Subject: Compact six-axis robot arm with double gripper

Hello,

We build cells that move small machined parts from a conveyor into test fixtures. We need a compact six-axis arm for the cell's table, with a gripper that picks two parts at once. Our plan is 600 a year, at a works cost of no more than €9,000 each without the drive cabinet.

The table has M10 threads on a 190 mm square. Some cells use other tools, so the tool flange must be ISO 9409-1-31.5-4-M5. It carries 5 kg, gripper included, centred up to 80 mm in front of the flange. The wrist centre must work 600 mm from the base axis. The base turns at least 150° each way at 180°/s, and the three wrist axes reach 300°/s. With the gripper on, the wrist must bend 70° both ways and the tool roll half a turn each way. Repeatability is ±0.05 mm. Arm and gripper may weigh 55 kg.

Parts weigh up to 1 kg each and are up to 50 mm across where they are gripped. Air is 0.5 MPa, 0.59 at most.

Our cabinet supplies six motors at 200 V, rated at 1,150 W in all. If power fails, the arm must hold its load. After a month switched off it must still know its position. If an axis runs away at full speed, it must be stopped mechanically at the end of its travel; parts may need replacing afterwards.

The cells run two shifts amid dust and oil mist. Cables and hoses must not catch on fixtures, and a broken wire must be replaceable without dismantling the arm. We also need a dozen sensor wires to the forearm.

Regards,
Cell engineering

**Design reasoning**

## What 5 kg at full stretch asks

The worst static case is close to the arm level and straight. I estimate the links at 3.6 kg (upper arm), 7.9 (elbow), 4.2 (forearm) and 1.5 (wrist). About the shoulder, J2:

(3.6 × 0.145 + 7.9 × 0.30 + 4.2 × 0.49 + 1.5 × 0.62 + 5 × 0.76) × 9.81 ≈ 95 N m.

The same sum gives 37 N m at the elbow, J3, and 9 N m at J5. J4 sees about as much with the wrist bent. Full stretch, with the forearm dipped 16°, adds up to 3 N m at J2 and J3.

For reach I take 290 mm between J2 and J3, 300 mm of forearm offset by 85, and J2 100 mm ahead of the base axis. Full stretch is 100 + 290 + √(300² + 85²) = 702 mm. At the required 600 mm and shoulder height, the elbow is still bent 68° from straight, so the arm can still move freely there.

## Where motors and cables can go

| Choice | Alternative | Why it loses |
|---|---|---|
| Upper arm on one side | Fork with two legs | The J2 motor and its cap reach 196 mm to the far side; a second leg would have to pass outside them |
| J1 motor 52.5 mm off the axis, spur pair | Motor on the axis | A 60 mm square motor would fill the harness's way |
| J5 and J6 motors in the forearm, with belts | Motor in line on J5 | A 50 W motor is 90 mm long and would stick out beside the wrist |
| Harness through the joints | Hose along the outside | It would catch on fixtures |

## Six axes from 1,150 W

Strain-wave reducers give high ratios without gear play of their own. Rated output is 0.72 × motor torque × ratio; at J2 that is 0.72 × 1.27 × 120 = 110 N m. A 200 W motor there would give 55, too little for 98.

| Axis | Static need, N m | Drive | Rated / peak, N m | Speed |
|---|---|---|---|---|
| J1 | none, table is level | 400 W, 42:28 gears, size 32, 121.5:1 | 111 / 300 | 210°/s |
| J2 | 98 | 400 W, size 25, 120:1 | 110 / 217 | 180°/s |
| J3 | 40 | 200 W, size 20, 120:1 | 55 / 113 | 225°/s |
| J4 | 9 | 50 W, 20:40 belt, size 17, 100:1 | 11.5 / 34 | 375°/s |
| J5 | 9 | 50 W, belt, flat size 17, 100:1 | 11.5 / 34 | 375°/s |
| J6 | 0.7 with one part missing | 50 W, belt, mitre pair, size 14, 50:1 | 5.8 / 17 | 500°/s |

J4 and J5 run nearest the motors' 6,500 rpm limit: 62.5 × 100 = 6,250 rpm. The J1 gears have 0.06 mm of play at the pitch circle. At the flange that becomes 0.06 / 31.5 / 81 × 790 = 0.02 mm.

## Shoulder and elbow: two bearings round a cable room

The arm hangs on one side, so J1's acceleration tilts it at J2 by an estimated 250 N m. A 6817 bearing, 74 mm from the reducer's rollers, shares this: 250 / 0.074 = 3.4 kN. Its housing is a C45 ring, because steel expands with the bearing and keeps the fit when warm.

The harness rolls between the bearings. It parts into two 14 mm loops that go opposite ways round the hub, in an acetal liner. At J1 and J4 it twists inside a pipe.

## Ends of travel

M12 bolts with urethane tyres stop J1, J2 and J3. A runaway is estimated at 12 kN on J2 and 10 kN on J1. At J2 and J3 the bolt meets steel dogs, which can be moved in 15° steps to narrow the range for a cell.

## Two grippers, one pair of hoses

Each 38 mm cylinder pushes a yoke, and two links shut the fingers. At 0.5 MPa it gives 567 N, which becomes about 125 N at each finger tip. With friction of 0.2, two tips hold 2 × 125 × 0.2 = 50 N against a 10 N part at rest. Oil lowers the friction, and the arm's acceleration adds to the load. The tips open 65 mm and close to the centre line within the 15 mm stroke.

## Pieces for 600 arms a year

The cost aim decides the housings. Milled from solid, the upper arm needs a block of 446 × 124 × 119 mm, 18 kg, for a link of under 4 kg. Die-casting tools for this many large housings would be spread over too few arms. Sand casting needs only patterns and core boxes; it asks for draft, and 2 mm of stock on machined faces.

| Pieces | Material | Process |
|---|---|---|
| Base | Cast iron | Sand cast, milled |
| Turret, upper arm, elbow, forearm | A356, T6 | Sand cast, machined |
| Cast covers and caps | A356 | Sand cast, faced, drilled |
| Stop rings | C45 | Turned from tube |
| Collar, adapters, gear case, J1 motor plate, pipes, J5 housing, bearing cap | 6061-T6 | Turned |
| Wrist body, J6 plate, nose, hand plate, brackets, yokes | 6061-T6 | Milled |
| Stop dogs | 42CrMo4 | Milled |
| J1 gears | 42CrMo4, tempered | Turned, hobbed |
| Wrist shafts, trunnion, tool flange | 42CrMo4 | Turned; shafts hardened and ground under the seals |
| Bottom plate, neck cover | DC01 | Laser-cut |
| Connector plate, clip mast, belt-motor plates | S235 | Laser-cut; mast bent |
| Index plates | 304 | Laser-cut |
| Links | Brass C360 | Milled |
| Fingers | Acetal | Milled, so they can change with the parts |
| Harness liners | Acetal | Moulded in an aluminium tool: thin cups with 1.5 mm walls |
| Battery board | FR4 | Etched |

Iron suits the base, which doesn't move. In the links it would weigh about 2.7 times as much as aluminium and overload J2.

## Bought parts and wiring

Motors, brakes, encoders, reducers, bearings, seals, belts, mitre gears, cylinders and connectors are bought. Three motor sizes serve six axes. Spring brakes close when power fails. A 2.4 Ah cell feeds the encoders 0.12 mA, enough for 2.4 / 0.00012 = 20,000 h. Fifteen user wires and two air lines reach the forearm.

Lip seals, sealed bearings and a V-ring under the turret's skirt guard the joints against dust and oil. At J5 the wrist body turns round the reducer's rim with 2 mm of air between them, through which oil mist would reach the rollers, so a 62 × 72 × 5 mm lip seal closes that gap. I estimate that its lip presses with 0.15 N/mm at a friction of 0.5. Over 195 mm of rim that drags with 0.15 × 195 × 0.5 × 0.031 = 0.5 N m, so J5 needs 9.5 of its 11.5 N m.

On bare metal the covers would let oil creep in. They lie on a bead of oil-proof silicone, which is peeled off and laid anew whenever one has been opened.

## Building and mending

The J1 drive is built up with the turret and bolted to the base. The J2 drive slides into its barrel as one unit, followed by liner and stop ring. The upper arm comes next, then the elbow with forearm and wrist already on. The harness goes in once all links are bolted, in two halves that plug together under the arm cover. Either half can be drawn out without unbolting a link.

## Check against the brief

| Target | Verdict |
|---|---|
| 5 kg, 80 mm ahead | As drawn, J2 is tightest with 98 of 110 N m; not shown with the hoses' guard and the missing stops, whose weight must be added to the sum |
| Reach 600 mm | Met, 702 |
| Base 150°, 180°/s | Met, 170° and 210°/s |
| Wrist axes 300°/s | Met, 375 or more |
| Bend 70° both ways with gripper | Met without the hoses' guard, 82° up and 88° down; to be checked with it |
| Half-turn roll | Met as drawn, 360° each way; the guard must leave it free |
| ±0.05 mm | To be tested |
| 55 kg | Met by estimate, 46.6 |
| Table and flange patterns | Met, 12 mm holes for M10 on a 190 mm square; four M5 on a 31.5 mm circle |
| 200 V, 1,150 W | Met, 2 × 400 + 200 + 3 × 50 |
| 1 kg parts, 50 mm | Width met, the tips open 65 mm; grip on 1 kg not shown, to be worked out with acceleration and oily fingers, then tried |
| Air to 0.59 MPa | To be tested |
| Holding without power | Brakes on all axes; to be tested. The grippers also need cabinet valves that keep their position and air without power |
| Position after a month | Met by calculation |
| Runaway stop | To be tested on J1 to J3; missed on J4 to J6, which have no stop bolts |
| Dust, oil mist, two shifts | To be tested, with J5's reducer and the covers sealed |
| Nothing to catch | Met for motor cables; missed for the gripper's hoses |
| Wire replacement | Provided for; to be tested |
| Twelve sensor wires | Met, 15 |
| €9,000 | Not costed; sand castings, shared motors and stock mitre gears serve it, but pieces, bought parts and assembly must be priced before release |

Of these weak spots I accept all but the first, the third and the fifth:

- The gripper's hoses lie in an open coil beside the forearm, so that J5 and J6 can move freely. Before release the coil needs a smooth guard on the forearm, open toward the hand so that it can still draw out, and the run to the hand a sleeve round both hoses that gives with it; so far only one hose has a sleeve, 10 mm across. The guard must clear the cylinders at 70° of bend and any roll, and whether the slack there still catches has to be tried.
- The gripper's cylinders cut the wrist's bend from 125°.
- Encoders sit on the motors only, so they don't see belt stretch or reducer wind-up. What these do to the ±0.05 mm at the flange has yet to be worked out.
- There is no counterbalance, so J2 carries the arm's weight all the time.
- J4, J5 and J6 have no stop bolts. A runaway there can damage cables or hoses, or drive the gripper's cylinders into the forearm. Before release all three need steel stops, whose strength has to be worked out; J6's must trail along, as a fixed one can't leave half a turn each way, and J5's must leave 70° of bend, yet act before the cylinders touch.
- After a runaway, the aluminium at a stop bolt's thread mouth may yield: I estimate 180 MPa against 165. The arm must be inspected there.

The model doesn't yet have the hoses' guard and common sleeve, or the stops on J4, J5 and J6.

design.py (build123d, millimetres) builds the pieces and their assembly, and ends with product, the parts list, where each made piece names the folder of its shop programs. Its other words: bodies: what moves as one, the first standing still; joins: how the copies of a body hold; joints: a tree, each at 0 in the pose drawn; loops: pins that close a linkage; couples: gears, screws, belts and cables; cables: drawn only; order: each copy with the way it comes from, and how far; show: about six seconds of the product at work; stands: false if it is held, hung or bolted down; mounted: what a wall, door or bench holds; yearly: how many are made in a year; spec: the ratings, loads, sizes and flows of such a product; drives: what moves each axis; tools: tool points with their payload. Part 1 of 5:

FILE: design.py
import math
from dataclasses import dataclass, replace
from functools import cache

from build123d import *


ADD, CUT, COMMON = Mode.ADD, Mode.SUBTRACT, Mode.INTERSECT

# ------------------------------------------------------------------ axes and pose
J2_AHEAD, J2_HEIGHT = 100, 300
UPPER_ARM, ELBOW_OFFSET, FOREARM, FLANGE = 290, 85, 300, 90
LEAN, DROOP, ROLL = 21.5, 30, -1  # upper arm back from upright, forearm below level, hand about J6

SIDE = Plane.XZ  # z toward the upper arm's side
FAR_SIDE = Plane((0, 0, 0), x_dir=(1, 0, 0), z_dir=(0, 1, 0))
FRONT = Plane((0, 0, 0), x_dir=(0, -1, 0), z_dir=(-1, 0, 0))
REAR = Plane.YZ
UNDER = Plane((0, 0, 0), x_dir=(1, 0, 0), z_dir=(0, 0, -1))
J2 = SIDE.shift_origin((-J2_AHEAD, 0, J2_HEIGHT))  # in the turret
J3 = SIDE.shift_origin((0, 0, -ELBOW_OFFSET))  # in the elbow
J5 = SIDE.shift_origin((-FOREARM, 0, 0))  # in the forearm
J5_FAR = FAR_SIDE.shift_origin((-FOREARM, 0, 0))

HERE = Location()
ARM = J2.location * Rot(0, 0, -LEAN)
ELBOW = Pos(J2.origin) * Rot(0, LEAN, 0) * Pos(0, 0, UPPER_ARM) * Rot(0, -LEAN - DROOP, 0) * Pos(0, 0, ELBOW_OFFSET)
WRIST = ELBOW * Pos(J5.origin) * Rot(0, DROOP, 0)
NOSE = WRIST * FRONT.location
HAND = NOSE * Rot(0, 0, ROLL)
FLIP = Rot(180, 0, 0)

# ------------------------------------------------------------------ shop sizes
STOCK, DRAFT = 2, 1.5  # machining stock and draft of the sand castings
LEAD_IN, EDGE_BREAK = 0.5, 0.3
CHAMFER = -LEAD_IN  # in place of a corner's radius
PLAY = 0.03  # a side, taken off a pilot
J1_TIGHT, J4_TIGHT, JOURNAL_FIT = 0.035, 0.025, 0.003  # a side, added to the cable pipes and to a bearing's journal
SMALL_FIT, BIG_FIT = 0.005, 0.015  # a side, taken off the seat of a pressed outer ring
SLIDE_FIT = 0.012  # a side: of each bearing one ring is pressed, and the other slides to its place and is bonded there
END_FLOAT = 0.5  # between such a sliding ring and the lip behind it
PITCH = {3: 0.5, 4: 0.7, 5: 0.8, 6: 1, 8: 1.25, 10: 1, 12: 1}  # M10 and M12 are fine threads
CORE = {3: 2.5, 4: 3.3, 5: 4.2, 6: 5, 8: 6.8, 10: 9, 12: 11}
CLEAR = {3: 3.4, 4: 4.5, 5: 5.5, 6: 6.6, 8: 9}
HEAD = {3: 5.5, 4: 7, 5: 8.5, 6: 10, 8: 13}
COUNTERBORE = {3: 6.5, 4: 8, 5: 10}


def polar(radius, angle):
    return radius * math.cos(math.radians(angle)), radius * math.sin(math.radians(angle))


def ring(radius, count, start=0.0):
    return [polar(radius, start + 360 * k / count) for k in range(count)]


def both_x(points):
    return [(side * x, y) for x, y in points for side in (1, -1)]


def both_y(points):
    return [(x, side * y) for x, y in points for side in (1, -1)]


def about_x(half):
    """A closed outline from its upper half."""
    return [*half, *[(p[0], -p[1], *p[2:]) for p in reversed(half) if p[1]]]


def box(x0, y0, x1, y1, radius=0):
    return [(x0, y0, radius), (x1, y0, radius), (x1, y1, radius), (x0, y1, radius)]


def centred(length, width, radius=0, x=0, y=0):
    return box(x - length / 2, y - width / 2, x + length / 2, y + width / 2, radius)


def outline(corners):
    """A sketch through corners (x, y) or (x, y, radius); a negative radius is a chamfer."""
    with BuildSketch() as sketch:
        Polygon(*[c[:2] for c in corners], align=None)
        for x, y, *radius in corners:
            if radius and radius[0]:
                (fillet if radius[0] > 0 else chamfer)(sketch.vertices().sort_by_distance((x, y, 0))[0], abs(radius[0]))
    return sketch.sketch


def slab(shape, z0, z1, plane=Plane.XY, mode=ADD, taper=0):
    """Extrudes a sketch, or an outline's corners, from height z0 to z1 over the plane; with a taper it narrows toward z1."""
    sketch = plane.offset(z0) * (outline(shape) if isinstance(shape, list) else shape)
    way = plane.z_dir * (1 if z1 > z0 else -1)
    if not taper:
        return extrude(sketch, abs(z1 - z0), dir=way, mode=mode)
    with BuildPart() as drafted:
        extrude(sketch, abs(z1 - z0), dir=way)
        draft([f for f in drafted.faces() if abs(f.normal_at().dot(way)) < 0.5], Plane(plane.offset(z0).origin, z_dir=way), taper)
    return add(drafted.part, mode=mode)


def turned(profile, plane=Plane.XY, mode=ADD):
    """Revolves (radius, height) corners about the plane's z axis."""
    return revolve(plane * (Plane.XZ * outline(profile)), Axis(plane.origin, plane.z_dir), mode=mode)


def rods(points, diameter, z0, z1, plane=Plane.XY, mode=ADD, taper=0):
    """A cylinder on each point, from height z0 to z1; with a taper it narrows toward z1."""
    length, turn = abs(z1 - z0), FLIP if z1 < z0 else HERE
    with Locations(*[plane.location * Pos(x, y, z0) * turn for x, y in points]):
        if taper:
            Cone(diameter / 2, diameter / 2 - length * math.tan(math.radians(taper)), length, align=(Align.CENTER, Align.CENTER, Align.MIN), mode=mode)
        else:
            Cylinder(diameter / 2, length, align=(Align.CENTER, Align.CENTER, Align.MIN), mode=mode)


def holes(points, diameter, z0, z1, plane=Plane.XY):
    rods(points, diameter, z0, z1, plane, CUT)


def seat(diameter, mouth, floor, plane=Plane.XY):
    """A bore on the plane's axis, with a lead-in at its mouth."""
    r, way = diameter / 2, 1 if mouth > floor else -1
    turned([(0, floor), (r, floor), (r, mouth - way * LEAD_IN), (r + LEAD_IN, mouth), (0, mouth)], plane, CUT)


CENTRE = [(0, 0)]


@dataclass
class Taps:
    """Tapped holes that go down from height `top` of a plane; `depth` is the thread's."""
    size: int
    points: list
    top: float
    depth: float
    plane: Plane = Plane.XY
    through: bool = False
    passage: float = 0  # depth of a core hole that goes on beyond the thread

    @property
    def drilled(self):
        return self.passage or (self.depth if self.through else self.depth + 2 * PITCH[self.size])

    def seen(self, frame):
        """The same holes in the coordinates of a piece that stands at `frame`."""
        return Taps(self.size, self.points, self.top, self.depth, Plane(frame.inverse() * self.plane.location), self.through, self.passage)

    def cut(self):
        holes(self.points, self.size, self.top, self.top - self.depth, self.plane)
        if not self.through:
            holes(self.points, CORE[self.size], self.top, self.top - self.drilled, self.plane)

    def places(self, lift=0.0):
        return [self.plane.location * Pos(x, y, self.top + lift) for x, y in self.points]

    def threads(self, male=False):
        return [{"male": male, "d": self.size, "pitch": PITCH[self.size], "from": list(p.position), "to": list(q.position)}
                for p, q in zip(self.places(), self.places(-self.depth))]


FASTENED = {}  # name of a screw: its sets, in the order of their copies


@dataclass
class Screws:
    """A set of screws on a body: heads bear at height `head` of a plane in `frame`, and the thread begins `grip` lower."""
    kind: str
    size: int
    length: int
    points: list
    head: float
    grip: float
    body: str
    frame: Location = HERE
    plane: Plane = Plane.XY
    through: float = 0  # thickness of a piece that is tapped right through

    def __post_init__(self):
        sets = FASTENED.setdefault(f"{self.kind} M{self.size}x{self.length}", [])
        first = sum(len(s.points) for s in sets) + 1
        self.names = [f"{self.kind} M{self.size}x{self.length}-{first + k}" for k in range(len(self.points))]
        sets.append(self)

    @property
    def taps(self):
        depth = self.through or math.ceil(self.length - self.grip + 1.5 * PITCH[self.size])
        return Taps(self.size, self.points, self.head - self.grip, depth, self.plane, bool(self.through))

    def clear(self, frame=HERE, sunk=0.0):
        """Cuts the clearance holes, and counterbores `sunk` deep over the heads' seat."""
        plane = Plane(frame.inverse() * self.plane.location)
        holes(self.points, CLEAR[self.size], self.head, self.head - self.grip, plane)
        if sunk:
            holes(self.points, COUNTERBORE[self.size], self.head, self.head + sunk, plane)

    def places(self):
        return [self.frame * place for place in self.taps.places(self.grip)]


@dataclass
class Bores:
    """Plain blind holes that go down from height `top` of a plane."""
    size: float
    points: list
    top: float
    depth: float
    plane: Plane = Plane.XY

    def seen(self, frame):
        return replace(self, plane=Plane(frame.inverse() * self.plane.location))

    def cut(self):
        holes(self.points, self.size, self.top, self.top - self.depth, self.plane)

    def places(self):
        return [self.plane.location * Pos(x, y, self.top) for x, y in self.points]


DOWEL_PLAY, DOWEL_FLOAT = 0.02, 0.5  # of a dowel in its slot: across, and each way along


@dataclass
class Slots(Bores):
    """Blind slots along x for dowels of that size. Each points at a pilot, which centres the joint, so that its dowel only clocks it."""

    def plan(self):
        with BuildSketch() as plan:
            with Locations(*self.points):
                SlotCenterToCenter(2 * DOWEL_FLOAT, self.size + DOWEL_PLAY)
        return plan.sketch

    def cut(self):
        slab(self.plan(), self.top, self.top - self.depth, self.plane, CUT)


DOWELLED = {}  # name of a dowel: its copies


@dataclass
class Dowel:
    """Clocks a joint face at height `face` of a plane: it is pressed `deep` into `host`, and the rest stands in the piece above."""
    size: int
    length: int
    point: tuple
    face: float
    deep: float
    host: str
    body: str
    frame: Location = HERE
    plane: Plane = Plane.XY
    way: type = Bores  # what takes it in the piece above

    def __post_init__(self):
        kind = f"Dowel {self.size}x{self.length}"
        DOWELLED.setdefault(kind, []).append(self)
        self.copy = kind, len(DOWELLED[kind])
        self.place = self.frame * self.plane.location * Pos(*self.point, self.face - self.deep)
        self.lower = Bores(self.size, [self.point], self.face, self.deep, self.plane)
        self.upper = self.way(self.size, [(self.point[0], -self.point[1])], -self.face, self.length - self.deep + 0.5, Plane(self.plane.location * FLIP))


def radial(place, angle):
    """A plane whose z points away from the z axis of `place`, at that angle; its y runs along the axis."""
    return Plane(place * Rot(0, 0, angle) * REAR.location)


def zero_mark(point, top, plane=Plane.XY):
    """A drilled dot. Two marks, or a mark and an index plate's notch, meet at the zero of an axis; the encoder gives the rest within one turn of its motor."""
    return Bores(2, [point], top + 0.2, 1.2, plane)


# Cap screws are of class 12.9. Every screw without a lock nut, but those of the covers, is set with thread locker.
# The fixed faces round each grease room are put together with liquid gasket; the large motors, which come out in service, stand on O-rings.
# All covers, the bottom plate and the connector plate lie on a bead of oil-proof silicone, which is laid anew whenever one has been opened.
CAP, PAINTED, BUTTON, BRASS, GRUB, PLUG, RELIEF = "Cap screw", "Painted screw", "Button screw", "Brass screw", "Set screw", "Plug", "Relief plug"
BRASS_BUTTON = "Brass button screw"

# ------------------------------------------------------------------ bought drives and fittings
@dataclass(frozen=True)
class Motor:
    """An AC servo motor with brake and encoder: face at z = 0, shaft up, sockets toward +x."""
    side: int
    stator: int
    brake: int
    encoder: int
    pilot: int
    pcd: int
    screw: int
    shaft: int
    shoulder: int
    reach: int
    torque: float  # rated, N m; three times that at the peak
    plugs: int  # from the encoder's end

    @property
    def length(self):
        return self.stator + self.brake + self.encoder

    @property
    def ears(self):
        return ring(self.pcd / 2, 4 if self.screw == 5 else 2, 45)

    def socket(self, k):
        return self.side / 2, (-1) ** k * self.side / 6, self.plugs - self.length


MOTOR_400 = Motor(60, 80, 36, 24, 50, 70, 5, 14, 5, 30, 1.27, 19)
MOTOR_200 = Motor(60, 60, 36, 24, 50, 70, 5, 14, 5, 30, 0.64, 19)
MOTOR_50 = Motor(40, 42, 28, 20, 30, 46, 4, 8, 6, 20, 0.16, 9)
EAR, PILOT_H = 6, 2.5  # thickness of a motor's flange, and height of its pilot
KEY_W, KEY_TOP, KEYWAY_TOP = 5, 9, 9.3  # DIN 6885 key of the 14 shaft
FLAT = 0.5  # depth of the flat on an 8 shaft
O_RING, O_GROOVE_W, O_GROOVE_DEPTH = (54, 1.5), 2, 1.1  # under a motor of 60 square
SLEEVE_T, SLEEVE_FIT = 0.28, 0.015  # hardened wear sleeve under a lip seal, and by how much it is tight a side
# Stop bolt with a urethane tyre. A runaway at full speed and reach brings 25 J to J2 and 50 J to J1: 12 kN and 10 kN with the spring of arm and reducer,
# and 630 MPa at most in the bolt.
STOP_SIZE, STOP_D, STOP_H, STOP_THREAD, STOP_BOSS = 12, 16, 9, 22, 20
CLIP_EAR, CLIP_T, CLIP_W, CLIP_BOSS, CLIP_SPOT = 9, 2, 12, 13, 16  # P-clips; the harness is taped to fill them
LUG_THICK, LUG_REACH = 1, 14  # ring terminal
INDEX_L, INDEX_W, INDEX_T, INDEX_HOLES = 20, 8, 1.5, both_x([(5, 0)])
WASHER_T = {4: 0.8, 6: 1.6}  # ISO 7089
BASE_BUNDLE, LOOP_BUNDLE, WRIST_BUNDLE, LEAD_BUNDLE = 20, 14, 14, 11  # the harness across: through J1, in each loop of J2 and J3, through J4, and to the motors in the turret
TWIN_PITCH, TWIN_RISE = 24, LOOP_BUNDLE / 2 + 1  # of the twin clips that hold the two loops
POST_STUD = 4  # of the standoffs that carry clips


def clip_reach(bore):
    """From a P-clip's loop to its screw."""
    return bore / 2 + CLIP_EAR


def clip_screw(bore, plane, body, frame=HERE):
    return Screws(CAP, 4, 8, [(clip_reach(bore), 0)], CLIP_T, CLIP_T, body, frame, plane)


def twin_screw(plane, body, frame=HERE, through=0):
    return Screws(CAP, 4, 8, CENTRE, CLIP_T, CLIP_T, body, frame, plane, through)


def post_tap(screw, height):
    """The hole through a plate for a standoff of that height under a clip's screw."""
    return Taps(4, screw.points, -height, POST_STUD, screw.plane, True)


# ------------------------------------------------------------------ base
FOOT, FOOT_H, FOOT_PITCH, FOOT_HOLE, FOOT_SPOT = 216, 12, 190, 12, 20
FOOT_SINK, FOOT_SINK_ANGLE = FOOT_SPOT + 2 * EDGE_BREAK, 118  # one countersink breaks the edges of spot face and hole
FOOT_HOLES = both_x(both_y([(FOOT_PITCH / 2, FOOT_PITCH / 2)]))
FOOT_DOWELS, FOOT_DOWEL = both_y([(76, 96)]), 10
FOOT_TAPS = Taps(6, both_y([(-101, 74)]), FOOT_H, FOOT_H, through=True)
EARTH_BOLT, EARTH_BOLT_L = Pos(*FOOT_TAPS.points[1], FOOT_H), 12  # for the earth of the shop
DATUM_X, DATUM_H, DATUM_HALF = -110, 18, 35  # flat on a pad, which lines the robot up
DRUM_R, DRUM_H, DRUM_WALL = 113, 140, 7
BOX_END, BOX_HALF, BOX_WAIST, BOX_LOW, BOX_H, BOX_WALL = 232, 98, 82, 5, 114, 6
BOX_KNEES = 96, 150
DECK_LOW, DECK, DECK_SEAT, DECK_BORE = 37, 48, 150, 90
DRUM_MOUTH, DRUM_MOUTH_DEPTH = 212, 6
J1_LAND, J1_SEAL_W = 202, 8  # seat of the V-ring, which is 10.5 wide when free
BOTTOM_D, BOTTOM_T, BOTTOM_SEAT = 210, 2, 6
PANEL_T = PLATE_T = 4
STOP_R, STOP_PAD, STOP_PAD_LOW = 123, 117, 94
BASE_STOP = Taps(STOP_SIZE, [(STOP_R, 0)], STOP_PAD, STOP_PAD - STOP_PAD_LOW, through=True)
BASE_INDEX = Plane((152, 0, STOP_PAD), x_dir=(0, 1, 0))
BOTTOM_SCREWS = Screws(BUTTON, 4, 10, ring(99, 6, 30), BOTTOM_T - BOTTOM_SEAT, BOTTOM_T, "base", plane=UNDER)
PANEL_SCREWS = Screws(CAP, 4, 12, both_x([(88, 14), (87, 60), (86, 105), (30, 106), (30, 13)]), BOX_END + PANEL_T, PANEL_T, "base", plane=REAR)
BASE_INDEX_SCREWS = Screws(BRASS, 3, 6, INDEX_HOLES, INDEX_T, INDEX_T, "base", plane=BASE_INDEX)
BASE_CLIP = Plane((82, 0, 33), x_dir=(0, 1, 0), z_dir=(0, 0, -1))  # under the deck
BASE_CLIP_SCREW = clip_screw(BASE_BUNDLE, BASE_CLIP, "base")
BASE_EARTH_SCREW = Screws(BRASS, 4, 8, [(-clip_reach(BASE_BUNDLE), 0)], LUG_THICK, LUG_THICK, "base", plane=BASE_CLIP)
BASE_BOSSES = BASE_CLIP_SCREW.points + BASE_EARTH_SCREW.points

# connector plate, seen from behind
PANEL = REAR.offset(BOX_END)
# Power: heavy-duty connector of size 10 B (EN 175301-801) in a bulkhead housing, with 42 crimp contacts and its own earth screw
POWER_SOCKET, POWER_FLANGE, POWER_HOUSING, POWER_INSERT, POWER_CUT, POWER_PITCH = (-6, 42), (93, 43, 4), (73, 43, 29), (64, 34), (65, 35), (83, 32)
SIGNAL_SOCKET, SOCKET_D, SOCKET_HOLE, SOCKET_FLANGE, SOCKET_PITCH = (62, 42), 28, 28.5, 38, 29.4
USER_SOCKET, USER_CUT, USER_BODY, USER_PITCH = (0, 88), (28.8, 11.4), (27.5, 10.7), 33.3  # D-sub 15, shell size A, IEC 60807
USER_FLANGE, LOCK_H, LOCK_STUD = 1.5, 6, 5.5
AIR_INLETS = Taps(10, [(72, 74), (72, 92)], PANEL_T, PANEL_T, PANEL, True)
BOARD_AT, BOARD_L, BOARD_W, BOARD_T, BOARD_HOLES, BOARD_LIFT = (52, 82), 50, 30, 1.6, both_x([(20.5, 0)]), 8
BOARD_PLUGS = both_x([(12, 8)])
BATTERY_AT, BATTERY_EARS = (-62, 40), both_y([(0, 19)])
PANEL_INSIDE = Plane((BOX_END, 0, 0), x_dir=(0, -1, 0), z_dir=(-1, 0, 0))
BOARD = Plane(PANEL_INSIDE.location * Pos(*BOARD_AT, BOARD_LIFT))
BATTERY = Plane(PANEL_INSIDE.location * Pos(-BATTERY_AT[0], BATTERY_AT[1]))
POWER_EARS = both_x(both_y([(POWER_PITCH[0] / 2, POWER_PITCH[1] / 2)]))
SOCKET_EARS = both_x(both_y([(SOCKET_PITCH / 2, SOCKET_PITCH / 2)]))
POWER_SCREWS = Screws(CAP, 4, 8, [(POWER_SOCKET[0] + u, POWER_SOCKET[1] + v) for u, v in POWER_EARS], PANEL_T + POWER_FLANGE[2], POWER_FLANGE[2], "base", plane=PANEL,
                      through=PANEL_T)
SOCKET_SCREWS = Screws(CAP, 3, 6, [(SIGNAL_SOCKET[0] + u, SIGNAL_SOCKET[1] + v) for u, v in SOCKET_EARS], PANEL_T + 3, 3, "base", plane=PANEL, through=PANEL_T)
USER_LOCKS = Taps(3, [(USER_SOCKET[0] + u, USER_SOCKET[1]) for u, _ in both_x([(USER_PITCH / 2, 0)])], PANEL_T, PANEL_T, PANEL, True)
BATTERY_SCREWS = Screws(CAP, 3, 5, BATTERY_EARS, 2, 2, "base", plane=BATTERY, through=PANEL_T)
BOARD_SCREWS = Screws(CAP, 3, 5, BOARD_HOLES, BOARD_T, BOARD_T, "base", plane=BOARD)
BOARD_POSTS = Taps(3, BOARD_HOLES, -BOARD_LIFT, PANEL_T, BOARD, True)
# The plate is the star point of the earths: a screw each for the wires from the power socket, and to base, turret and upper arm.
EARTH_SCREW = Screws(BRASS, 4, 5, [(-22 - 12 * k, 67) for k in range(4)], LUG_THICK, LUG_THICK, "base", plane=PANEL_INSIDE, through=PANEL_T)

# ------------------------------------------------------------------ J1 drive: motor, spur pair, hollow reducer of size 32
J1_RING_D, J1_RING_TOP, J1_CASE_D, J1_CASE_TOP = 142, 72, 115, 96
J1_SHAFT_D, J1_SHAFT_BORE, J1_SHAFT_TOP = 45, 36, 116
J1_RATIO = 80
# The teeth are finish-hobbed in tempered steel, so no quench moves them: 350 MPa on the flanks at the motor's peak, and 0.02 mm of play at full reach.
MODULE, WHEEL_TEETH, PINION_TEETH, BACKLASH = 1.5, 42, 28, 0.03
J1_MOTOR_X = MODULE * (WHEEL_TEETH + PINION_TEETH) / 2
GEAR_LOW, GEAR_TOP, GEAR_WEB, PINION_HUB = 110, 123, 120, 28
GEARCASE_D, GEARCASE_BORE, GEARCASE_WALL, GEARCASE_FLOOR, GEARCASE_TOP, GEARCASE_FLANGE = 190, 157, 4, 104, 127, 8
J1_PLATE_TOP, SPIGOT = 135, 2
J1_PIPE_D, J1_PIPE_BORE, J1_PIPE_LOW = 30, 24, 46
GEAR_SEAL, GEAR_SLEEVE = (28, 35, 4), (113, 123)  # in the wheel, round the pipe; the heights of its sleeve
PINION_ROOM, GEAR_ROOF = 51, GEARCASE_TOP - SPIGOT - 0.3
J1_MOTOR = Plane((J1_MOTOR_X, 0, J1_PLATE_TOP), x_dir=(-1, 0, 0), z_dir=(0, 0, -1))
J1_INPUT = Rot(0, 0, 180 / WHEEL_TEETH)  # a gap of the wheel faces a tooth of the pinion
J1_PILOTS = DECK_BORE, 80
J1_BASE_SCREWS = Screws(CAP, 6, 25, ring(66, 12, 15), -DECK_LOW, DECK - DECK_LOW, "base", plane=UNDER)
J1_CASE_SCREWS = Screws(CAP, 5, 16, ring(50, 8, 22.5), GEARCASE_FLOOR, GEARCASE_FLOOR - J1_CASE_TOP, "turret")
J1_GEAR_SCREWS = Screws(CAP, 3, 10, ring(20.25, 6), GEAR_WEB, GEAR_WEB - J1_SHAFT_TOP, "j1 input", J1_INPUT)
J1_MOTOR_SCREWS = Screws(CAP, 5, 12, MOTOR_400.ears, EAR, EAR, "turret", plane=Plane(J1_MOTOR.location * FLIP), through=J1_PLATE_TOP - GEARCASE_TOP + SPIGOT)
TURRET_SCREWS = Screws(CAP, 6, 30, ring(88.5, 6, 30), GEARCASE_FLANGE - GEARCASE_TOP, J1_PLATE_TOP - GEARCASE_TOP + GEARCASE_FLANGE, "turret", plane=UNDER)
J1_BASE_DOWEL = Dowel(5, 12, (-66, 0), -DECK, 7, "J1 circular spline", "base", plane=UNDER, way=Slots)
J1_PLATE_DOWEL = Dowel(5, 16, (-88.5, 0), J1_PLATE_TOP, 12, "J1 motor plate", "turret")  # from the gear case through the plate into the turret
# Grease inlet and exhaust of the gear case. At the zero of J1 each lies behind a plug in the drum.
GREASE_Z, GREASE_ANGLES, GEARCASE_R = 107, (90, 135), GEARCASE_BORE / 2 + GEARCASE_WALL
GEAR_PLUGS = [Screws(PLUG, 6, 6, [(0, GREASE_Z)], GEARCASE_R - 0.3, -0.3, "turret", plane=radial(HERE, a)) for a in GREASE_ANGLES]
GEAR_PORTS = [replace(plug.taps, passage=GEARCASE_R - J1_PILOTS[1] / 2 + 0.5) for plug in GEAR_PLUGS]
DRUM_PLUGS = [Screws(PLUG, 8, 6, [(0, GREASE_Z)], DRUM_R - 2.2, -0.6, "base", plane=radial(HERE, a), through=8) for a in GREASE_ANGLES]
MAST_X, MAST_FACE, MAST_TOP, MAST_TOE = (-52, -22), -18, 246, 14  # an angle on the motor plate, which carries the clips in the turret
MAST_SCREWS = Screws(CAP, 4, 12, [(x, MAST_TOE - 7) for x in (MAST_X[0] + 8, MAST_X[1] - 8)], J1_PLATE_TOP + PLATE_T, PLATE_T, "turret",
                     through=J1_PLATE_TOP - GEARCASE_TOP + SPIGOT)
PINION_SCREW = Screws(GRUB, 4, 5, [(0, 8.5)], PINION_HUB / 2, 0, "j1 rotor", J1_MOTOR.location, REAR, through=PINION_HUB / 2 - KEY_TOP)

# ------------------------------------------------------------------ turret
SKIRT_R, SKIRT_LOW, SKIRT_EDGE, SKIRT_CROWN, SKIRT_ROUND, SKIRT_WALL = 140, 132, 162, 182, 17, 6
NECK_R, NECK_NEAR, NECK_FAR, HUMP_HALF, HUMP_TOP, TURRET_WALL = 111, 75, 87, 66, 312, 7
HATCH_SLOPE, HATCH_L, HATCH_W, HATCH_ROUND, HATCH_RIM = 30, 96, 122, 20, 12  # a straight key reaches all four screws of the J1 motor
HATCH = Plane((55, 0, 287), x_dir=(0, 1, 0), z_dir=(math.sin(math.radians(HATCH_SLOPE)), 0, math.cos(math.radians(HATCH_SLOPE))))
HATCH_WAY_W, HATCH_WAY_END = 66, 88  # the J1 motor comes out here with its pinion
HATCH_DOME, COVER_RIM, COVER_WALL = 12, 3.5, 3.5
SCALLOP, SCALLOP_SLOPE = 12, 12  # round a screw of the arm cover
PADS_X, PAD_FACE, PAD_W, PAD_Z = (56, 86), 71, 13, (177, 218)
PAD_TAPS = Taps(5, [(x, z) for x in PADS_X for z in PAD_Z], PAD_FACE, 6, SIDE)
TURRET_STOP = Taps(STOP_SIZE, [(-STOP_R, 0)], -(STOP_PAD + STOP_H + 1), STOP_THREAD + 2, UNDER)
# The stop bolt's boss is long in the direction of the blow, and its flanks spread into the skirt
STOP_BOSS_L, STOP_BOSS_ROUND, STOP_BOSS_ROOT, STOP_BOSS_SPOT = 32, 6, 68, 38
TURRET_STOP_PLAN = centred(STOP_BOSS, STOP_BOSS_L, STOP_BOSS_ROUND, -STOP_R)
TURRET_STOP_FLANKS = about_x([(-SKIRT_R, STOP_BOSS_ROOT / 2), (STOP_BOSS / 2 - STOP_R, STOP_BOSS_L / 2, STOP_BOSS_ROUND)])
BARREL_PAD, BARREL_PAD_TOP = (-J2_AHEAD - 4, 76), J2_HEIGHT + 66
HATCH_SCREWS = Screws(PAINTED, 4, 10, both_x(both_y([(55.5, 22), (41, 42)])), COVER_RIM, COVER_RIM, "turret", plane=HATCH)
BARREL_SCREW = Screws(PAINTED, 5, 10, [(BARREL_PAD[0] + 5, BARREL_PAD[1] - 3)], BARREL_PAD_TOP, 0, "turret", through=11)
BARREL_PLUG = Screws(PLUG, 8, 6, [(-J2_AHEAD + 4, 49)], J2_HEIGHT + 62.5, 0, "turret", through=9)  # opens the dry motor room, to look for grease there
J1_MARK = zero_mark((0, SKIRT_LOW + 4), SKIRT_R, REAR)
TURRET_INDEX = Plane((-J2_AHEAD, -74, J2_HEIGHT + 84), x_dir=(-1, 0, 0))
TURRET_INDEX_SCREWS = Screws(BRASS, 3, 6, INDEX_HOLES, INDEX_T, INDEX_T, "turret", plane=TURRET_INDEX, through=9)
# Through the neck's far side a hand reaches the harness and the window to J2, and a straight key both clips
NECK_PAD, NECK_RIM, NECK_COVER_T = 92, 11, 2
NECK_PLAN = [(x, -z, 16) for x, z in ((-64, 182), (36, 182), (36, 286), (-24, 286), (-64, 222))]
NECK_SCREWS = Screws(PAINTED, 4, 8, [(x, -z) for x, z in ((-55.5, 190.5), (27.5, 190.5), (30.5, 234), (27.5, 277.5), (-19, 279), (-58, 222))], NECK_PAD + NECK_COVER_T,
                     NECK_COVER_T, "turret", plane=FAR_SIDE)

# ------------------------------------------------------------------ J2 and J3: motor in line with a cup reducer
# A sealed bearing in the stop ring stands 74 mm from the reducer's crossed rollers, and the two take the tilt that J1 puts on the arm (250 N m at J2) as a couple of 3.4 kN.
# The ring is of steel, like the bearing, so that its fit of 0.03 holds at every temperature. Between the two lies the chamber in which the harness rolls.
# Heights run along the joint's axis, from the robot's middle plane toward the upper arm.
OUTPUT_FACE, RING_SEAT, RING_FACE, RING_LIP, RING_RELIEF = 24, 79, 86, 97, 2
RING_PILOT, RING_ROOF = 75, 82  # the end of the ring's pilot, and the roof of the chamber
LINER_T, LINER_PLAY, LINER_DRAFT, LINER_PEG = 1.5, 0.25, 1, 3.6
LINER_GAP = 0.75  # round the liner's rim, where the stubs of its gates stand up to 0.5 proud
LINER_LEAN, LINER_LAP = 3, 1  # degrees: the lean of its window's edges, and by how much their feet cover those of the barrel's window
WINDOW_TOP, HUB_WINDOW_LOW, HUB_WINDOW_ROUND = 58, 54, 6.5  # of the cable windows in barrel and hub, whose corners bear 60 MPa at the drives' peak
DOG_T, DOG_RIB, DOG_NOSE, DOG_STEP, DOG_IN, DOG_SEAT, DOG_OUT = 6, 13, 14, 15, 4, 4.5, 7.5
DOG_ANGLES = -11, -5.5, 20.5, 25  # nose and heel, from the first screw
DOG_EAR, DOG_BLEND = 6.5, 5.5  # round each screw; the ring's own screws stand beside the ears
CAP_RIM, CAP_FLUTE = 5, 11
BULKHEAD_T, MOTOR_WAY, SPIGOT_H = 16, 64, 3
EXHAUST_RISE, EXHAUST_D = 3.4, 2.5  # grease exhaust: its height over the motor's face, and its bore
EXHAUST_ANGLE = 213  # from the clock: it passes between a screw of the reducer and one of the motor


@dataclass(frozen=True)
class Pivot:
    body: str
    rotor: str
    frame: Location
    plane: Plane
    motor: Motor
    clock: float  # of the ring's screws and the motor
    barrel: tuple  # radius at the middle, radius at the far end, length, wall
    flare: tuple  # radius, and the heights where it begins and ends
    cap: int
    ring_r: float
    dog_r: float
    dogs: tuple  # first screw of the right and of the left stop dog, clockwise from the top
    stop: int  # the stop bolt between them, clockwise from the upper arm's length
    bolt_r: float
    mouth_r: float
    lip_r: float
    bearing: tuple
    hub: tuple  # outside and inside radius of the upper arm's hub, its floor, its spigot's radius
    reducer: tuple  # radii of output, case, flange, bolt circle and rear pilot
    levels: tuple  # flange's front and back, pilot's end, motor's face
    output: tuple  # size, length and circle radius of the output screws
    window: tuple  # angle of the cable window in the barrel, and half its width
    hub_window: tuple  # angle of the cable window in the hub, and half its width

    @property
    def clocked(self):
        return self.plane.location * Rot(0, 0, self.clock)

    @property
    def bearing_seat(self):
        return RING_LIP - self.bearing[2]

    @property
    def liner_seat(self):
        """The liner lies on the heads of the reducer's screws."""
        return self.levels[0] + 5

    def barrel_r(self, height):
        """Outside, on the motor's side."""
        middle, end, length, _ = self.barrel
        return middle + (middle - end) * height / (length + STOCK)

    @property
    def land(self):
        """Radius of the hub under the bearing, and the height at which that begins."""
        return self.bearing[0] / 2 - SLIDE_FIT, self.bearing_seat - 1


SHOULDER = Pivot("turret", "j2 rotor", HERE, J2, MOTOR_400, 22.5, (65.8, 63, 152, 6), (82.5, 8, 68), 44, 83, 77, (105, -135), 35, 68, 60, 60, (85, 110, 13),
                 (40.5, 29.5, 34, 10), (31, 43, 53.5, 48, 31), (-2, -12, -21, -27), (8, 20, 21), (-45, 28), (-90, 24))
KNUCKLE = Pivot("elbow", "j3 rotor", ELBOW, J3, MOTOR_200, 52.5, (57, 54.5, 118, 5), (71.5, 22, 70), 32, 72, 66, (-45, 15), 217, 57.5, 52, 50, (70, 90, 10),
                (32.5, 23, 32, 7), (25, 36, 46.5, 41, 28), (0, -9, -17, -23), (6, 16, 16), (45, 35), (0, 21.5))
PIVOT_RATIO = 120


def pivot_screws(j, along):
    """The screw sets of J2 or J3; `along` is the joint's place on the upper arm.

    Behind the hub's grease plug a key reaches the screw of the wave generator, so the motor comes out through the cap while the arm stays on.
    Grease goes in there, through the reducer, and out by the exhaust in the adapter and the barrel.
    """
    front, _, _, face = j.levels
    size, length, circle = j.output
    clocked = Plane(j.clocked)
    back = Plane(j.plane.location * FLIP)
    port = j.barrel_r(face + EXHAUST_RISE)
    return {
        "motor": Screws(CAP, 5, 16, j.motor.ears, EAR - face, EAR, j.body, j.frame, Plane(clocked.location * FLIP), through=j.levels[1] - face),
        "wave": Screws(CAP, 5, 12, CENTRE, face + j.motor.reach + 3, 3, j.rotor, j.frame, j.plane),
        "reducer": Screws(CAP, 5, 35, ring(j.reducer[3], 8, 22.5), front, front - face, j.body, j.frame, clocked, through=BULKHEAD_T),
        "ring": Screws(PAINTED, 5, 16, ring(j.bolt_r, 8), RING_FACE, RING_FACE - RING_SEAT, j.body, j.frame, clocked),
        "dogs": Screws(PAINTED, 5, 12, [polar(j.dog_r, 90 - a - hand * k * DOG_STEP) for a, hand in zip(j.dogs, (1, -1)) for k in (0, 1)], RING_FACE + DOG_T, DOG_T,
                       j.body, j.frame, j.plane),
        "cap": Screws(PAINTED, 4, 12, ring(j.barrel[1] - 6.5, 4), j.barrel[2] + CAP_RIM, CAP_RIM, j.body, j.frame, back),
        "output": Screws(CAP, size, length, ring(circle, 8, 22.5), j.hub[2], j.hub[2] - OUTPUT_FACE, "upper arm", ARM, Plane((0, along, 0))),
        "plug": Screws(PLUG, 8, 6, CENTRE, j.hub[2], 0, "upper arm", ARM, Plane((0, along, 0)), through=j.hub[2] - OUTPUT_FACE + SPIGOT_H),
        "exhaust": Screws(PLUG, 6, 6, [(0, face + EXHAUST_RISE)], port - 0.3, -0.5, j.body, j.frame, radial(j.clocked, EXHAUST_ANGLE), through=port - j.reducer[2] + 0.5),
    }


def pivot_dowels(j, along):
    return {"drive": Dowel(4, 10, (j.reducer[3], 0), j.levels[3], 6, j.body.capitalize(), j.body, j.frame, Plane(j.clocked), Slots),
            "output": Dowel(4, 10, (-j.output[2] - 5, 0), OUTPUT_FACE, 6, f"J{2 + bool(along)} flexspline", "upper arm", ARM, Plane((0, along, 0)), Slots)}


PIVOT_SCREWS = {"turret": pivot_screws(SHOULDER, 0), "elbow": pivot_screws(KNUCKLE, UPPER_ARM)}
PIVOT_DOWELS = {"turret": pivot_dowels(SHOULDER, 0), "elbow": pivot_dowels(KNUCKLE, UPPER_ARM)}
TURRET_EARTH_SCREW = Screws(BRASS, 4, 8, [polar(51, 135)], SHOULDER.barrel[2] + LUG_THICK, LUG_THICK, "turret", plane=Plane(J2.location * FLIP))  # under the cap
RING_SCREW = Screws(PAINTED, 5, 6, [(0, SHOULDER.dog_r)], RING_FACE, 0, "turret", plane=J2)
# In the turret a twin clip stands before the window to J2, and a P-clip holds the leads of the J1 and J2 motors
TURRET_CLIP = Plane(J2.location * Rot(0, 0, SHOULDER.window[0] + 90) * Pos(0, -90, -MAST_FACE) * FLIP)
TURRET_CLIP_SCREW = twin_screw(TURRET_CLIP, "turret", through=PLATE_T)
LEAD_POST = 50
LEAD_CLIP = Plane((MAST_X[0] + 8, MAST_FACE + LEAD_POST, 218), x_dir=(0, 0, -1), z_dir=(0, 1, 0))
LEAD_CLIP_SCREW = clip_screw(LEAD_BUNDLE, LEAD_CLIP, "turret")
LEAD_POST_TAP = post_tap(LEAD_CLIP_SCREW, LEAD_POST)

# ------------------------------------------------------------------ upper arm: y along it, z as at J2
ARM_IN, ARM_OUT, ARM_CROWN, ARM_WALL = 104, 140, 159, 6
ARM_R2, ARM_R3, ARM_WAIST, ARM_KNEES, ARM_BLEND = 62, 57, 47.5, (105, 215), 200
ARM_LID, ARM_LID_LOW, ARM_LID_TOP, ARM_LID_HALF = (56, 244), 133, 138, 35  # a cast wall closes the channel into a box; the harness lies on it
LUG_T, LUG_R, LUG_HOLES = 7, 12, ((85, 6), (76.5, 8))
ARM_COVER_SCREWS = Screws(PAINTED, 4, 12, both_x([(20, 338), (50, 273), (42.5, 189), (43, 105), (51, 45), (42, -38)]), ARM_OUT + COVER_RIM, COVER_RIM, "upper arm", ARM)
STOP_POINTS = [(x, y + along) for j, along in ((SHOULDER, 0), (KNUCKLE, UPPER_ARM)) for x, y in [polar(j.dog_r, 90 - j.stop)]]
ARM_STOPS = Taps(STOP_SIZE, [(x, -y) for x, y in STOP_POINTS], -ARM_IN, STOP_THREAD + 2, UNDER)
STOP_COLUMN, STOP_COLUMN_TOP = 30, 131  # each stop bolt stands in a column between floor and lid; that of J2 swells the arm's back
LID, LID_T = Plane((0, sum(ARM_LID) / 2, ARM_LID_TOP)), ARM_LID_TOP - ARM_LID_LOW
ARM_CLIPS = [LID.shift_origin((0, y, ARM_LID_TOP)) for y in (ARM_LID[0] + 8, ARM_LID[1] - 8)]
COUPLER_WAYS, COUPLER_PITCH, COUPLER_L, COUPLER_EAR = (8, 2), 6.5, 30, 1.5  # the break-out between the two halves of the harness
CLIP_SCREWS = [twin_screw(plane, "upper arm", ARM, LID_T) for plane in ARM_CLIPS]
COUPLER_SCREWS = Screws(CAP, 3, 6, both_x([(30, 0)]), COUPLER_EAR, COUPLER_EAR, "upper arm", ARM, LID, LID_T)
ARM_EARTH_SCREW = Screws(BRASS, 4, 5, both_y([(30, -28)]), LUG_THICK, LUG_THICK, "upper arm", ARM, LID, LID_T)
J2_MARK = zero_mark((0, -87), -ARM_IN, UNDER)
LID_TAPS = [screws.taps for screws in (*CLIP_SCREWS, COUPLER_SCREWS, ARM_EARTH_SCREW)]

# ------------------------------------------------------------------ elbow: origin on J4 above J3, x to the rear
NOSE_FACE, SEAM, ELBOW_END, ELBOW_WALL = 99, 64, 120, 5
ELBOW_R, ELBOW_DROP, ELBOW_WAIST, BARREL_BLEND = 70, 50, 20, 8
REAR_R, REAR_SLOPE = 66, 7  # the rear cover's end is narrower, and lower on top
NOSE_ROWS = [(58, -101), (62.5, -94, 6), (66.5, -55, 300)]  # radius, x, blend
REAR_FLUTE = 17
ELBOW_RIBS, ELBOW_RIB_TOP, ELBOW_RIB_W = ((-18, 34), (-82, 23)), 70.5, 13
ELBOW_RIB_TAPS = Taps(4, both_y(ELBOW_RIBS), ELBOW_RIB_TOP, 8)
EYE_BOSS, EYE_BOSS_D = (46, -27), 15
EYE_TAP = Taps(6, [EYE_BOSS], 73, 15)  # for an eyebolt DIN 580 M6, whose shank is 13 long
LAMP_AT, LAMP_SEAT, LAMP_SPOT = (97, -36), 57.5, 24
LAMP_PAD = [(67, -21), (67, -31), (91, -50, 14), (111, -49, 13), (111, -22, 8)]  # it runs out into the cover toward the seam
LAMP_TAP = Taps(12, [LAMP_AT], LAMP_SEAT, 20, through=True)
SIDE_SEAT, SIDE_CROWN, SIDE_PAD_IN = 52, 67, 43
SIDE_COVER = [(-85, 54, 5), (-96, 20, 5), (-96, -20, 5), (-86, -31.5, 5), (-47, -30.5, 8), (-18, 12, 10), (-18, 54, 5)]
SIDE_DOME = [(-75, 49, 9), (-72, 9, 5), (-89, 6, 8), (-89, -21, 9), (-50, -21, 10), (-27.5, 14, 12), (-28, 49, 9)]
SIDE_WINDOW = [(-68, 38, 8), (-68, -15, 6), (-54, -15, 6), (-34, 15, 8), (-34, 38, 8)]
ELBOW_LUG, ELBOW_LUG_FACE = [(-32, 62), (-12, 92, 10), (12, 92, 10), (22, 62)], 99
ELBOW_LUG_TAPS = Taps(3, both_x([(8, LUG_HOLES[0][0])]), ELBOW_LUG_FACE, 6, J3)
ELBOW_LUG_HOLES = [Bores(size, [(0, along)], ELBOW_LUG_FACE, 12, J3) for along, size in (LUG_HOLES[0], (78, 5))]  # the outer one takes the zeroing pin
ELBOW_EARTH_SCREW = Screws(BRASS, 4, 8, [(58, -4)], SEAM + LUG_THICK, LUG_THICK, "elbow", ELBOW, REAR)  # under the rear cover
ELBOW_CLIP = Plane((SEAM, 18, -45), x_dir=(0, 0, 1), z_dir=(1, 0, 0))  # on a gusset of the barrel, behind the window from J3
ELBOW_CLIP_SCREW = twin_screw(ELBOW_CLIP, "elbow", ELBOW)
REAR_SCREWS = Screws(PAINTED, 4, 12, both_x([(56, 29), (29, -106)]), SEAM + CAP_RIM, CAP_RIM, "elbow", ELBOW, REAR)
SIDE_SCREWS = Screws(PAINTED, 4, 8, [(-79, 48), (-24, 48), (-24, 15), (-51, -25), (-81, -25.5), (-80, 15)], SIDE_SEAT + COVER_RIM, COVER_RIM, "elbow", ELBOW, SIDE)
SIDE_TAPS = replace(SIDE_SCREWS.taps, points=SIDE_SCREWS.points[:-1]), Taps(4, SIDE_SCREWS.points[-1:], SIDE_SEAT, SIDE_SEAT - SIDE_PAD_IN, SIDE, True)
ELBOW_PLUG = Screws(PLUG, 8, 6, [(-44, -ELBOW_OFFSET)], 54.5, 0, "elbow", ELBOW, FRONT, through=8)  # opens the dry motor room

# ------------------------------------------------------------------ J4 drive: belt and hollow reducer of size 17; heights run forward
COLLAR_D, COLLAR_FACE, BELL_D, BELL_BORE, BELL_END, BELL_FLOOR = 116, 108, 92, 84, 54, 60
J4_SEAL, J4_SLEEVE = (80, 90, 5), (99, 112)
J4_CASE_D, J4_RING_D, J4_RING_BACK, J4_RING_FACE, J4_PILOT, J4_CASE_PILOT = 60, 80, 81, 96, 56, 40

J4_SHAFT_D, J4_SHAFT_BORE, J4_SHAFT_END, J4_SHAFT_SEAT = 25, 19, 41, 48.5
J4_PIPE_D, J4_PIPE_BORE, J4_PIPE_END = 18, 15.5, 30
J4_RATIO = 50
BELT_PITCH, BELT_W, BELT_T, BELT_CORD, PULLEY_W = 3, 6, 1.3, 0.38, 6.5  # HTD 3M; the width is that between the flanges
PULLEY_HUB, PULLEY_FLANGE = 3, 1
# Teeth, and the flange behind and in front. The J4 pulleys have one each, on opposite sides, so that belt and motor slide into place along the axis.
J4_DRIVER, J4_DRIVEN = (20, PULLEY_HUB, 0), (40, 0, PULLEY_FLANGE)
WRIST_DRIVER, WRIST_DRIVEN = (25, PULLEY_HUB, PULLEY_FLANGE), (25, 0, 0)
J4_SPAN, WRIST_SPAN = 37.8, 106.5  # centres for belts of 168 and 288
J4_MOTOR_ANGLE, J4_MOTOR_FACE = 125, 32
J4_MOTOR = Plane(FRONT.location * Rot(0, 0, J4_MOTOR_ANGLE) * Pos(J4_SPAN, 0, J4_MOTOR_FACE) * Rot(0, 0, -90))
POSTS = [polar(38, a) for a in (335, 70, 180)]
J4_POST = BELL_END - J4_MOTOR_FACE - PLATE_T
J4_POST_TAPS = Taps(4, [(x, -y) for x, y in POSTS], -BELL_END, BELL_FLOOR + SPIGOT - BELL_END, UNDER, True)
J4_PLATE = [(41, -25, 5), (41, 14, 8), (20, 43, 8), (-17, 59, 4), (-50, 36, 4), (-42, 24, 6), (-46, -6, 6), (-12, -17, 10)]
J4_BACK = Plane(FRONT.location * FLIP)
COLLAR_DOWEL = Dowel(4, 10, (0, -52), NOSE_FACE, 6, "Elbow", "elbow", ELBOW, FRONT)
COLLAR_SCREWS = Screws(PAINTED, 4, 16, ring(52, 8, 22.5), COLLAR_FACE, COLLAR_FACE - NOSE_FACE, "elbow", ELBOW, FRONT)
COLLAR_MARK = Screws(BRASS, 3, 5, [(0, 53.5)], COLLAR_FACE, 0, "elbow", ELBOW, FRONT)
J4_CLOCK = Rot(0, 0, 25)  # turns the set screw toward the side cover
J4_INPUT = FRONT.location * J4_CLOCK * Pos(0, 0, J4_SHAFT_END)
J4_CASE_SCREWS = Screws(CAP, 3, 12, ring(26, 8, 22.5), -BELL_END, BELL_FLOOR - BELL_END, "elbow", ELBOW, J4_BACK)
J4_OUTPUT_SCREWS = Screws(CAP, 3, 25, ring(36, 8, 22.5), -J4_RING_BACK, J4_RING_FACE - J4_RING_BACK, "forearm", ELBOW, J4_BACK)
J4_PLATE_SCREWS = Screws(CAP, 4, 10, J4_POST_TAPS.points, -J4_MOTOR_FACE, PLATE_T, "elbow", ELBOW, J4_BACK)
J4_MOTOR_SCREWS = Screws(CAP, 4, 10, MOTOR_50.ears, EAR, EAR, "elbow", ELBOW, Plane(J4_MOTOR.location * Rot(0, 0, 90) * FLIP), through=PLATE_T)

# ------------------------------------------------------------------ forearm, in the elbow's coordinates
FOREARM_BACK, FOREARM_HALF, FOREARM_SIDE, FOREARM_WALL = -118, 47, 48, 4.5
FORK_R, FORK_GAP, FORK_ROOT, FORK_CROTCH = 42, 33, -229, -239
CROTCH_LIP = -215, 60  # the crotch slopes back to here, so that the nose clears it by 4 degrees at either end of J5
ROOM_BACK, ROOM_FRONT = -128, -219
FOREARM_RIBS, FOREARM_RIB_TOP, FOREARM_RIB_HALF, FOREARM_RIB_W, FOREARM_RIB_SLOPE = (-160, -205), 57, 32, 10, 25
CHEEK_BOSS, CROTCH_BLEND = 15, 8  # round the cover screws in the cheeks; between crotch and cheeks
FOREARM_RIB_TAPS = Taps(4, both_y([(x, 28) for x in FOREARM_RIBS]), FOREARM_RIB_TOP, 8)
COVER_LOW, COVER_HIGH, COVER_RAMP, COVER_BEVEL, COVER_BLEND, COVER_RECESS = 60, 65, (-250, -228), 15, 6, 13
FOREARM_COVER_HOLES = [*both_y([(-123.5, 41.5), (-248, 40.5)]), (-FOREARM - 37.8, 0)]
COVER_CORNERS, CORNER_CUT = both_y([(FOREARM_BACK, FOREARM_HALF)]), 8  # the rear recesses are open to the corners
FOREARM_COVER_SCREWS = [Screws(PAINTED, 4, 10, FOREARM_COVER_HOLES, FOREARM_SIDE + 3, 3, "forearm", ELBOW, side) for side in (SIDE, FAR_SIDE)]
FOREARM_COVER_TAPS = [[replace(s.taps, points=[*s.points[:2], s.points[4]]), Taps(4, s.points[2:4], FOREARM_SIDE, FOREARM_SIDE - FORK_GAP, s.plane, True)]
                      for s in FOREARM_COVER_SCREWS]  # two go through each cheek
FOREARM_EARTH_SCREW = Screws(BRASS, 4, 8, [(-142, -35.5)], FOREARM_SIDE + LUG_THICK, LUG_THICK, "forearm", ELBOW, FAR_SIDE)  # under the far cover
FOREARM_PAD, CHEEK_PAD = FOREARM_HALF + 0.5, FORK_R + 1.5
FOREARM_INDEXES = [Plane((-124, 0, FOREARM_PAD), x_dir=(0, 1, 0)), Plane((-FOREARM, FORK_GAP + 4.5, CHEEK_PAD), x_dir=(-1, 0, 0))]  # of J4 and J5
FOREARM_INDEX_SCREWS = [Screws(kind, 3, 6, INDEX_HOLES, INDEX_T, INDEX_T, "forearm", ELBOW, p)
                        for kind, p in zip((BRASS, BRASS_BUTTON), FOREARM_INDEXES)]  # the hand's cylinders pass over the low heads at J5
OUTLETS_X, OUTLETS_TURN = -152, 130
AIR_OUTLETS = Taps(10, both_y([(OUTLETS_X, 9)]), FOREARM_PAD - 1, 9, UNDER, True)
USER_OUTLET = Taps(12, [(OUTLETS_X, -30)], FOREARM_PAD - 1, 9, UNDER, True)

# ------------------------------------------------------------------ J5 and J6 drives; heights run outward from the middle plane
MOTOR_Z, MOTOR_SEAT, BELT_FLOOR = 20.5, 39, 46
PULLEY_SEAT = MOTOR_SEAT + MOTOR_50.shoulder + PULLEY_HUB
MOTOR_X = -FOREARM + math.sqrt(WRIST_SPAN**2 - MOTOR_Z**2)
BELT_SLOPE = math.degrees(math.asin(MOTOR_Z / WRIST_SPAN))
WRIST_MOTORS = [Plane(side.location * Pos(MOTOR_X, MOTOR_Z, MOTOR_SEAT)) for side in (SIDE, FAR_SIDE)]
PLATE_HOLES = [(-31, 9), (29, 14)]  # from the motor's axis
WRIST_PLATE = [(-37, 0, 4), (-20, -19.5, 4), (36, -19.5, 4), (48, -10, 4), (63, -10, 4), (63, 3, 4), (38, 19.5, 4), (-37, 19.5, 5)]
MOTOR_ROOM = box(MOTOR_X - 27, -42.5, MOTOR_X + 22, 42.5, 8)  # milled, so that it clears the motors by 2 whatever the casting does
FOREARM_POST = 30  # stands on the J5 motor's plate, with the clip before the J4 pipe
FOREARM_CLIP = Plane((-137, FOREARM_POST - MOTOR_SEAT, 0), x_dir=(0, 0, 1), z_dir=(0, 1, 0))
FOREARM_CLIP_SCREW = clip_screw(WRIST_BUNDLE, FOREARM_CLIP, "forearm", ELBOW)
FOREARM_POST_TAP = post_tap(FOREARM_CLIP_SCREW, FOREARM_POST)
# J5: a flat reducer of size 17, 62 x 26.5. Its input shaft runs in two 688 bearings, one in the housing and one in the wrist body.
J5_CASE_D, J5_OUTPUT_D, J5_OUTPUT_FACE, J5_LENGTH, J5_SPIGOT_D, J5_RATIO = 62, 34, 18.5, 26.5, 44, 100
J5_FLANGE_D, J5_FLANGE_FLAT, J5_FLANGE_SEAT, J5_FLANGE_T = 75, 33.3, 42.5, 3.5  # of housing and bearing cap; the flat passes the cover's front screw
J5_FLANGE_FACE, J5_END, J5_HOUSING_TOP = J5_FLANGE_SEAT + J5_FLANGE_T, J5_OUTPUT_FACE + J5_LENGTH, PULLEY_SEAT - 0.5
J5_BEARINGS_AT, J5_CAM, J5_CAM_HUB = (15.5, 38), (35, 40.5), (32.5, 37.5)
WRIST_MOTOR_SCREWS = [Screws(CAP, 4, 10, MOTOR_50.ears, EAR, EAR, "forearm", ELBOW, Plane(m.location * Rot(0, 0, 90) * FLIP), through=PLATE_T) for m in WRIST_MOTORS]
WRIST_PLATE_SCREWS = [Screws(CAP, 4, 12, PLATE_HOLES, PLATE_T, PLATE_T, "forearm", ELBOW, m) for m in WRIST_MOTORS]
CHEEK_SCREWS = [Screws(CAP, 3, 10, both_y([polar(34, a) for a in (50, 95, 140)]), J5_FLANGE_FACE, J5_FLANGE_T, "forearm", ELBOW, side, through=J5_FLANGE_SEAT - FORK_GAP)
                for side in (J5, J5_FAR)]
J5_CASE_SCREWS = Screws(CAP, 3, 10, [polar(28, BELT_SLOPE + way * a) for a in (45, 90, 135) for way in (1, -1)], J5_FLANGE_FACE, J5_FLANGE_T, "forearm", ELBOW, J5)

# ------------------------------------------------------------------ wrist: origin at the wrist centre
WRIST_R, WRIST_HALF, WRIST_NECK = 39, 31, 43
NOSE_HALF, NOSE_CORNER, NOSE_SEAM, NOSE_END, NOSE_SEAT = 31, 37.5, 51, 82, 78
NOSE_PANEL_W, NOSE_PANEL_FROM, NOSE_PANEL_DEPTH = 26, 57, 1.5  # a sunk panel on each side
WRIST_WEB, WRIST_BORE, WRIST_RECESS = 14.5, 32, 66
J5_SEAL = J5_CASE_D, 72, 5  # in the wrist body; its lip runs on the ground rim of the J5 reducer
J5_SEAL_SEAT = WRIST_HALF - J5_SEAL[2]
TRUNNION_D, TRUNNION_SEAT, TRUNNION_FACE, TRUNNION_IN = 48, 26, 30, 20
BIG_BEARING, BIG_BEARING_AT, SMALL_BEARING = (25, 37, 7), 36, (8, 16, 5)  # 6805 and 688
WRIST_SEAL, TRUNNION_SEAL_AT = (8, 14, 4), 26  # on the cross shaft and on the J5 shaft, between the grease and each belt
BEVEL_TEETH, BEVEL_MOUNT, BEVEL_HUB, BEVEL_SCREW_Z, BEVEL_BACKLASH = 20, 20, 16, 16, 0.1  # stock mitre gears, module 1
SHAFT_D, SHAFT_FROM, SHAFT_SHOULDER, SHAFT_END = 8, 9, 10, PULLEY_SEAT + PULLEY_W
J6_CASE_D, J6_CASE_END, J6_BOSS_D, J6_OUTPUT_D, J6_OUTPUT_FACE, J6_RATIO = 50, 74, 28, 34, 77, 50
J6_BOSS_FROM, J5_PILOT = 24, 20
J6_SEAL = 40, 48, 4
J6_SEAL_SEAT = NOSE_END - J6_SEAL[2]
FLANGE_D, FLANGE_RECESS, FLANGE_FLOOR, FLANGE_PCD, FLANGE_PIN = 40, 20, 81, 31.5, 5  # ISO 9409-1-31.5-4-M5; 6 of the recess are free over the screws
J5_OUTPUT_SCREWS = Screws(CAP, 3, 10, ring(12.75, 10, 18), -WRIST_WEB, J5_OUTPUT_FACE - WRIST_WEB, "wrist", WRIST, FAR_SIDE)
TRUNNION_SCREWS = Screws(CAP, 3, 10, ring(20, 4, 45), TRUNNION_FACE, TRUNNION_FACE - TRUNNION_SEAT, "wrist", WRIST, FAR_SIDE)
J6_CASE_SCREWS = Screws(CAP, 3, 10, ring(20, 4), -WRIST_NECK - 3.5, NOSE_SEAM - WRIST_NECK - 3.5, "wrist", NOSE, UNDER)
NOSE_SCREWS = Screws(PAINTED, 4, 45, ring(32, 4, 45), NOSE_SEAT, NOSE_SEAT - WRIST_NECK, "wrist", NOSE)
FLANGE_SCREWS = Screws(CAP, 3, 10, ring(6.8, 6), FLANGE_FLOOR, FLANGE_FLOOR - J6_OUTPUT_FACE, "flange", HAND)
FLANGE_DOWEL = Dowel(4, 10, (13.5, 0), -J6_OUTPUT_FACE, 6, "Tool flange", "flange", HAND, UNDER)  # bears 55 N m, should the screws' friction give
WRIST_LUG_W, WRIST_LUG_T, WRIST_LUG_TOP = 8, 7, 43  # carries the mark of J5, level with its index plate
J5_MARK = zero_mark((0, WRIST_HALF - WRIST_LUG_T / 2), WRIST_LUG_TOP)
J6_MARKS = zero_mark((0, -27), NOSE_END), zero_mark((0, NOSE_END + 3), FLANGE_D / 2, radial(HERE, -90))  # on nose and flange
# The mitre gears run in a wrist body that is filled two thirds with grease through the lower port. The upper one breathes, so that warm air can't lift the lips of the seals.
WRIST_PLUGS = [Screws(kind, 6, 6, CENTRE, WRIST_R - 0.3, -0.3, "wrist", WRIST, side) for kind, side in ((RELIEF, Plane.XY), (PLUG, UNDER))]
WRIST_PORTS = [replace(plug.taps, passage=WRIST_R - WRIST_BORE / 2 + 0.5) for plug in WRIST_PLUGS]

# Pulleys and mitre gears: by body, their places. Each has a set screw on the flat of its shaft.
MOTOR_PULLEY = Pos(0, 0, MOTOR_50.shoulder + PULLEY_HUB)
SMALL_PULLEYS = {"j4 rotor": ELBOW * J4_MOTOR.location * MOTOR_PULLEY, "j5 rotor": ELBOW * WRIST_MOTORS[0].location * MOTOR_PULLEY,
                 "j6 rotor": ELBOW * WRIST_MOTORS[1].location * MOTOR_PULLEY,
                 "j5 input": ELBOW * J5.location * Pos(0, 0, PULLEY_SEAT), "j6 shaft": WRIST * FAR_SIDE.location * Pos(0, 0, PULLEY_SEAT)}
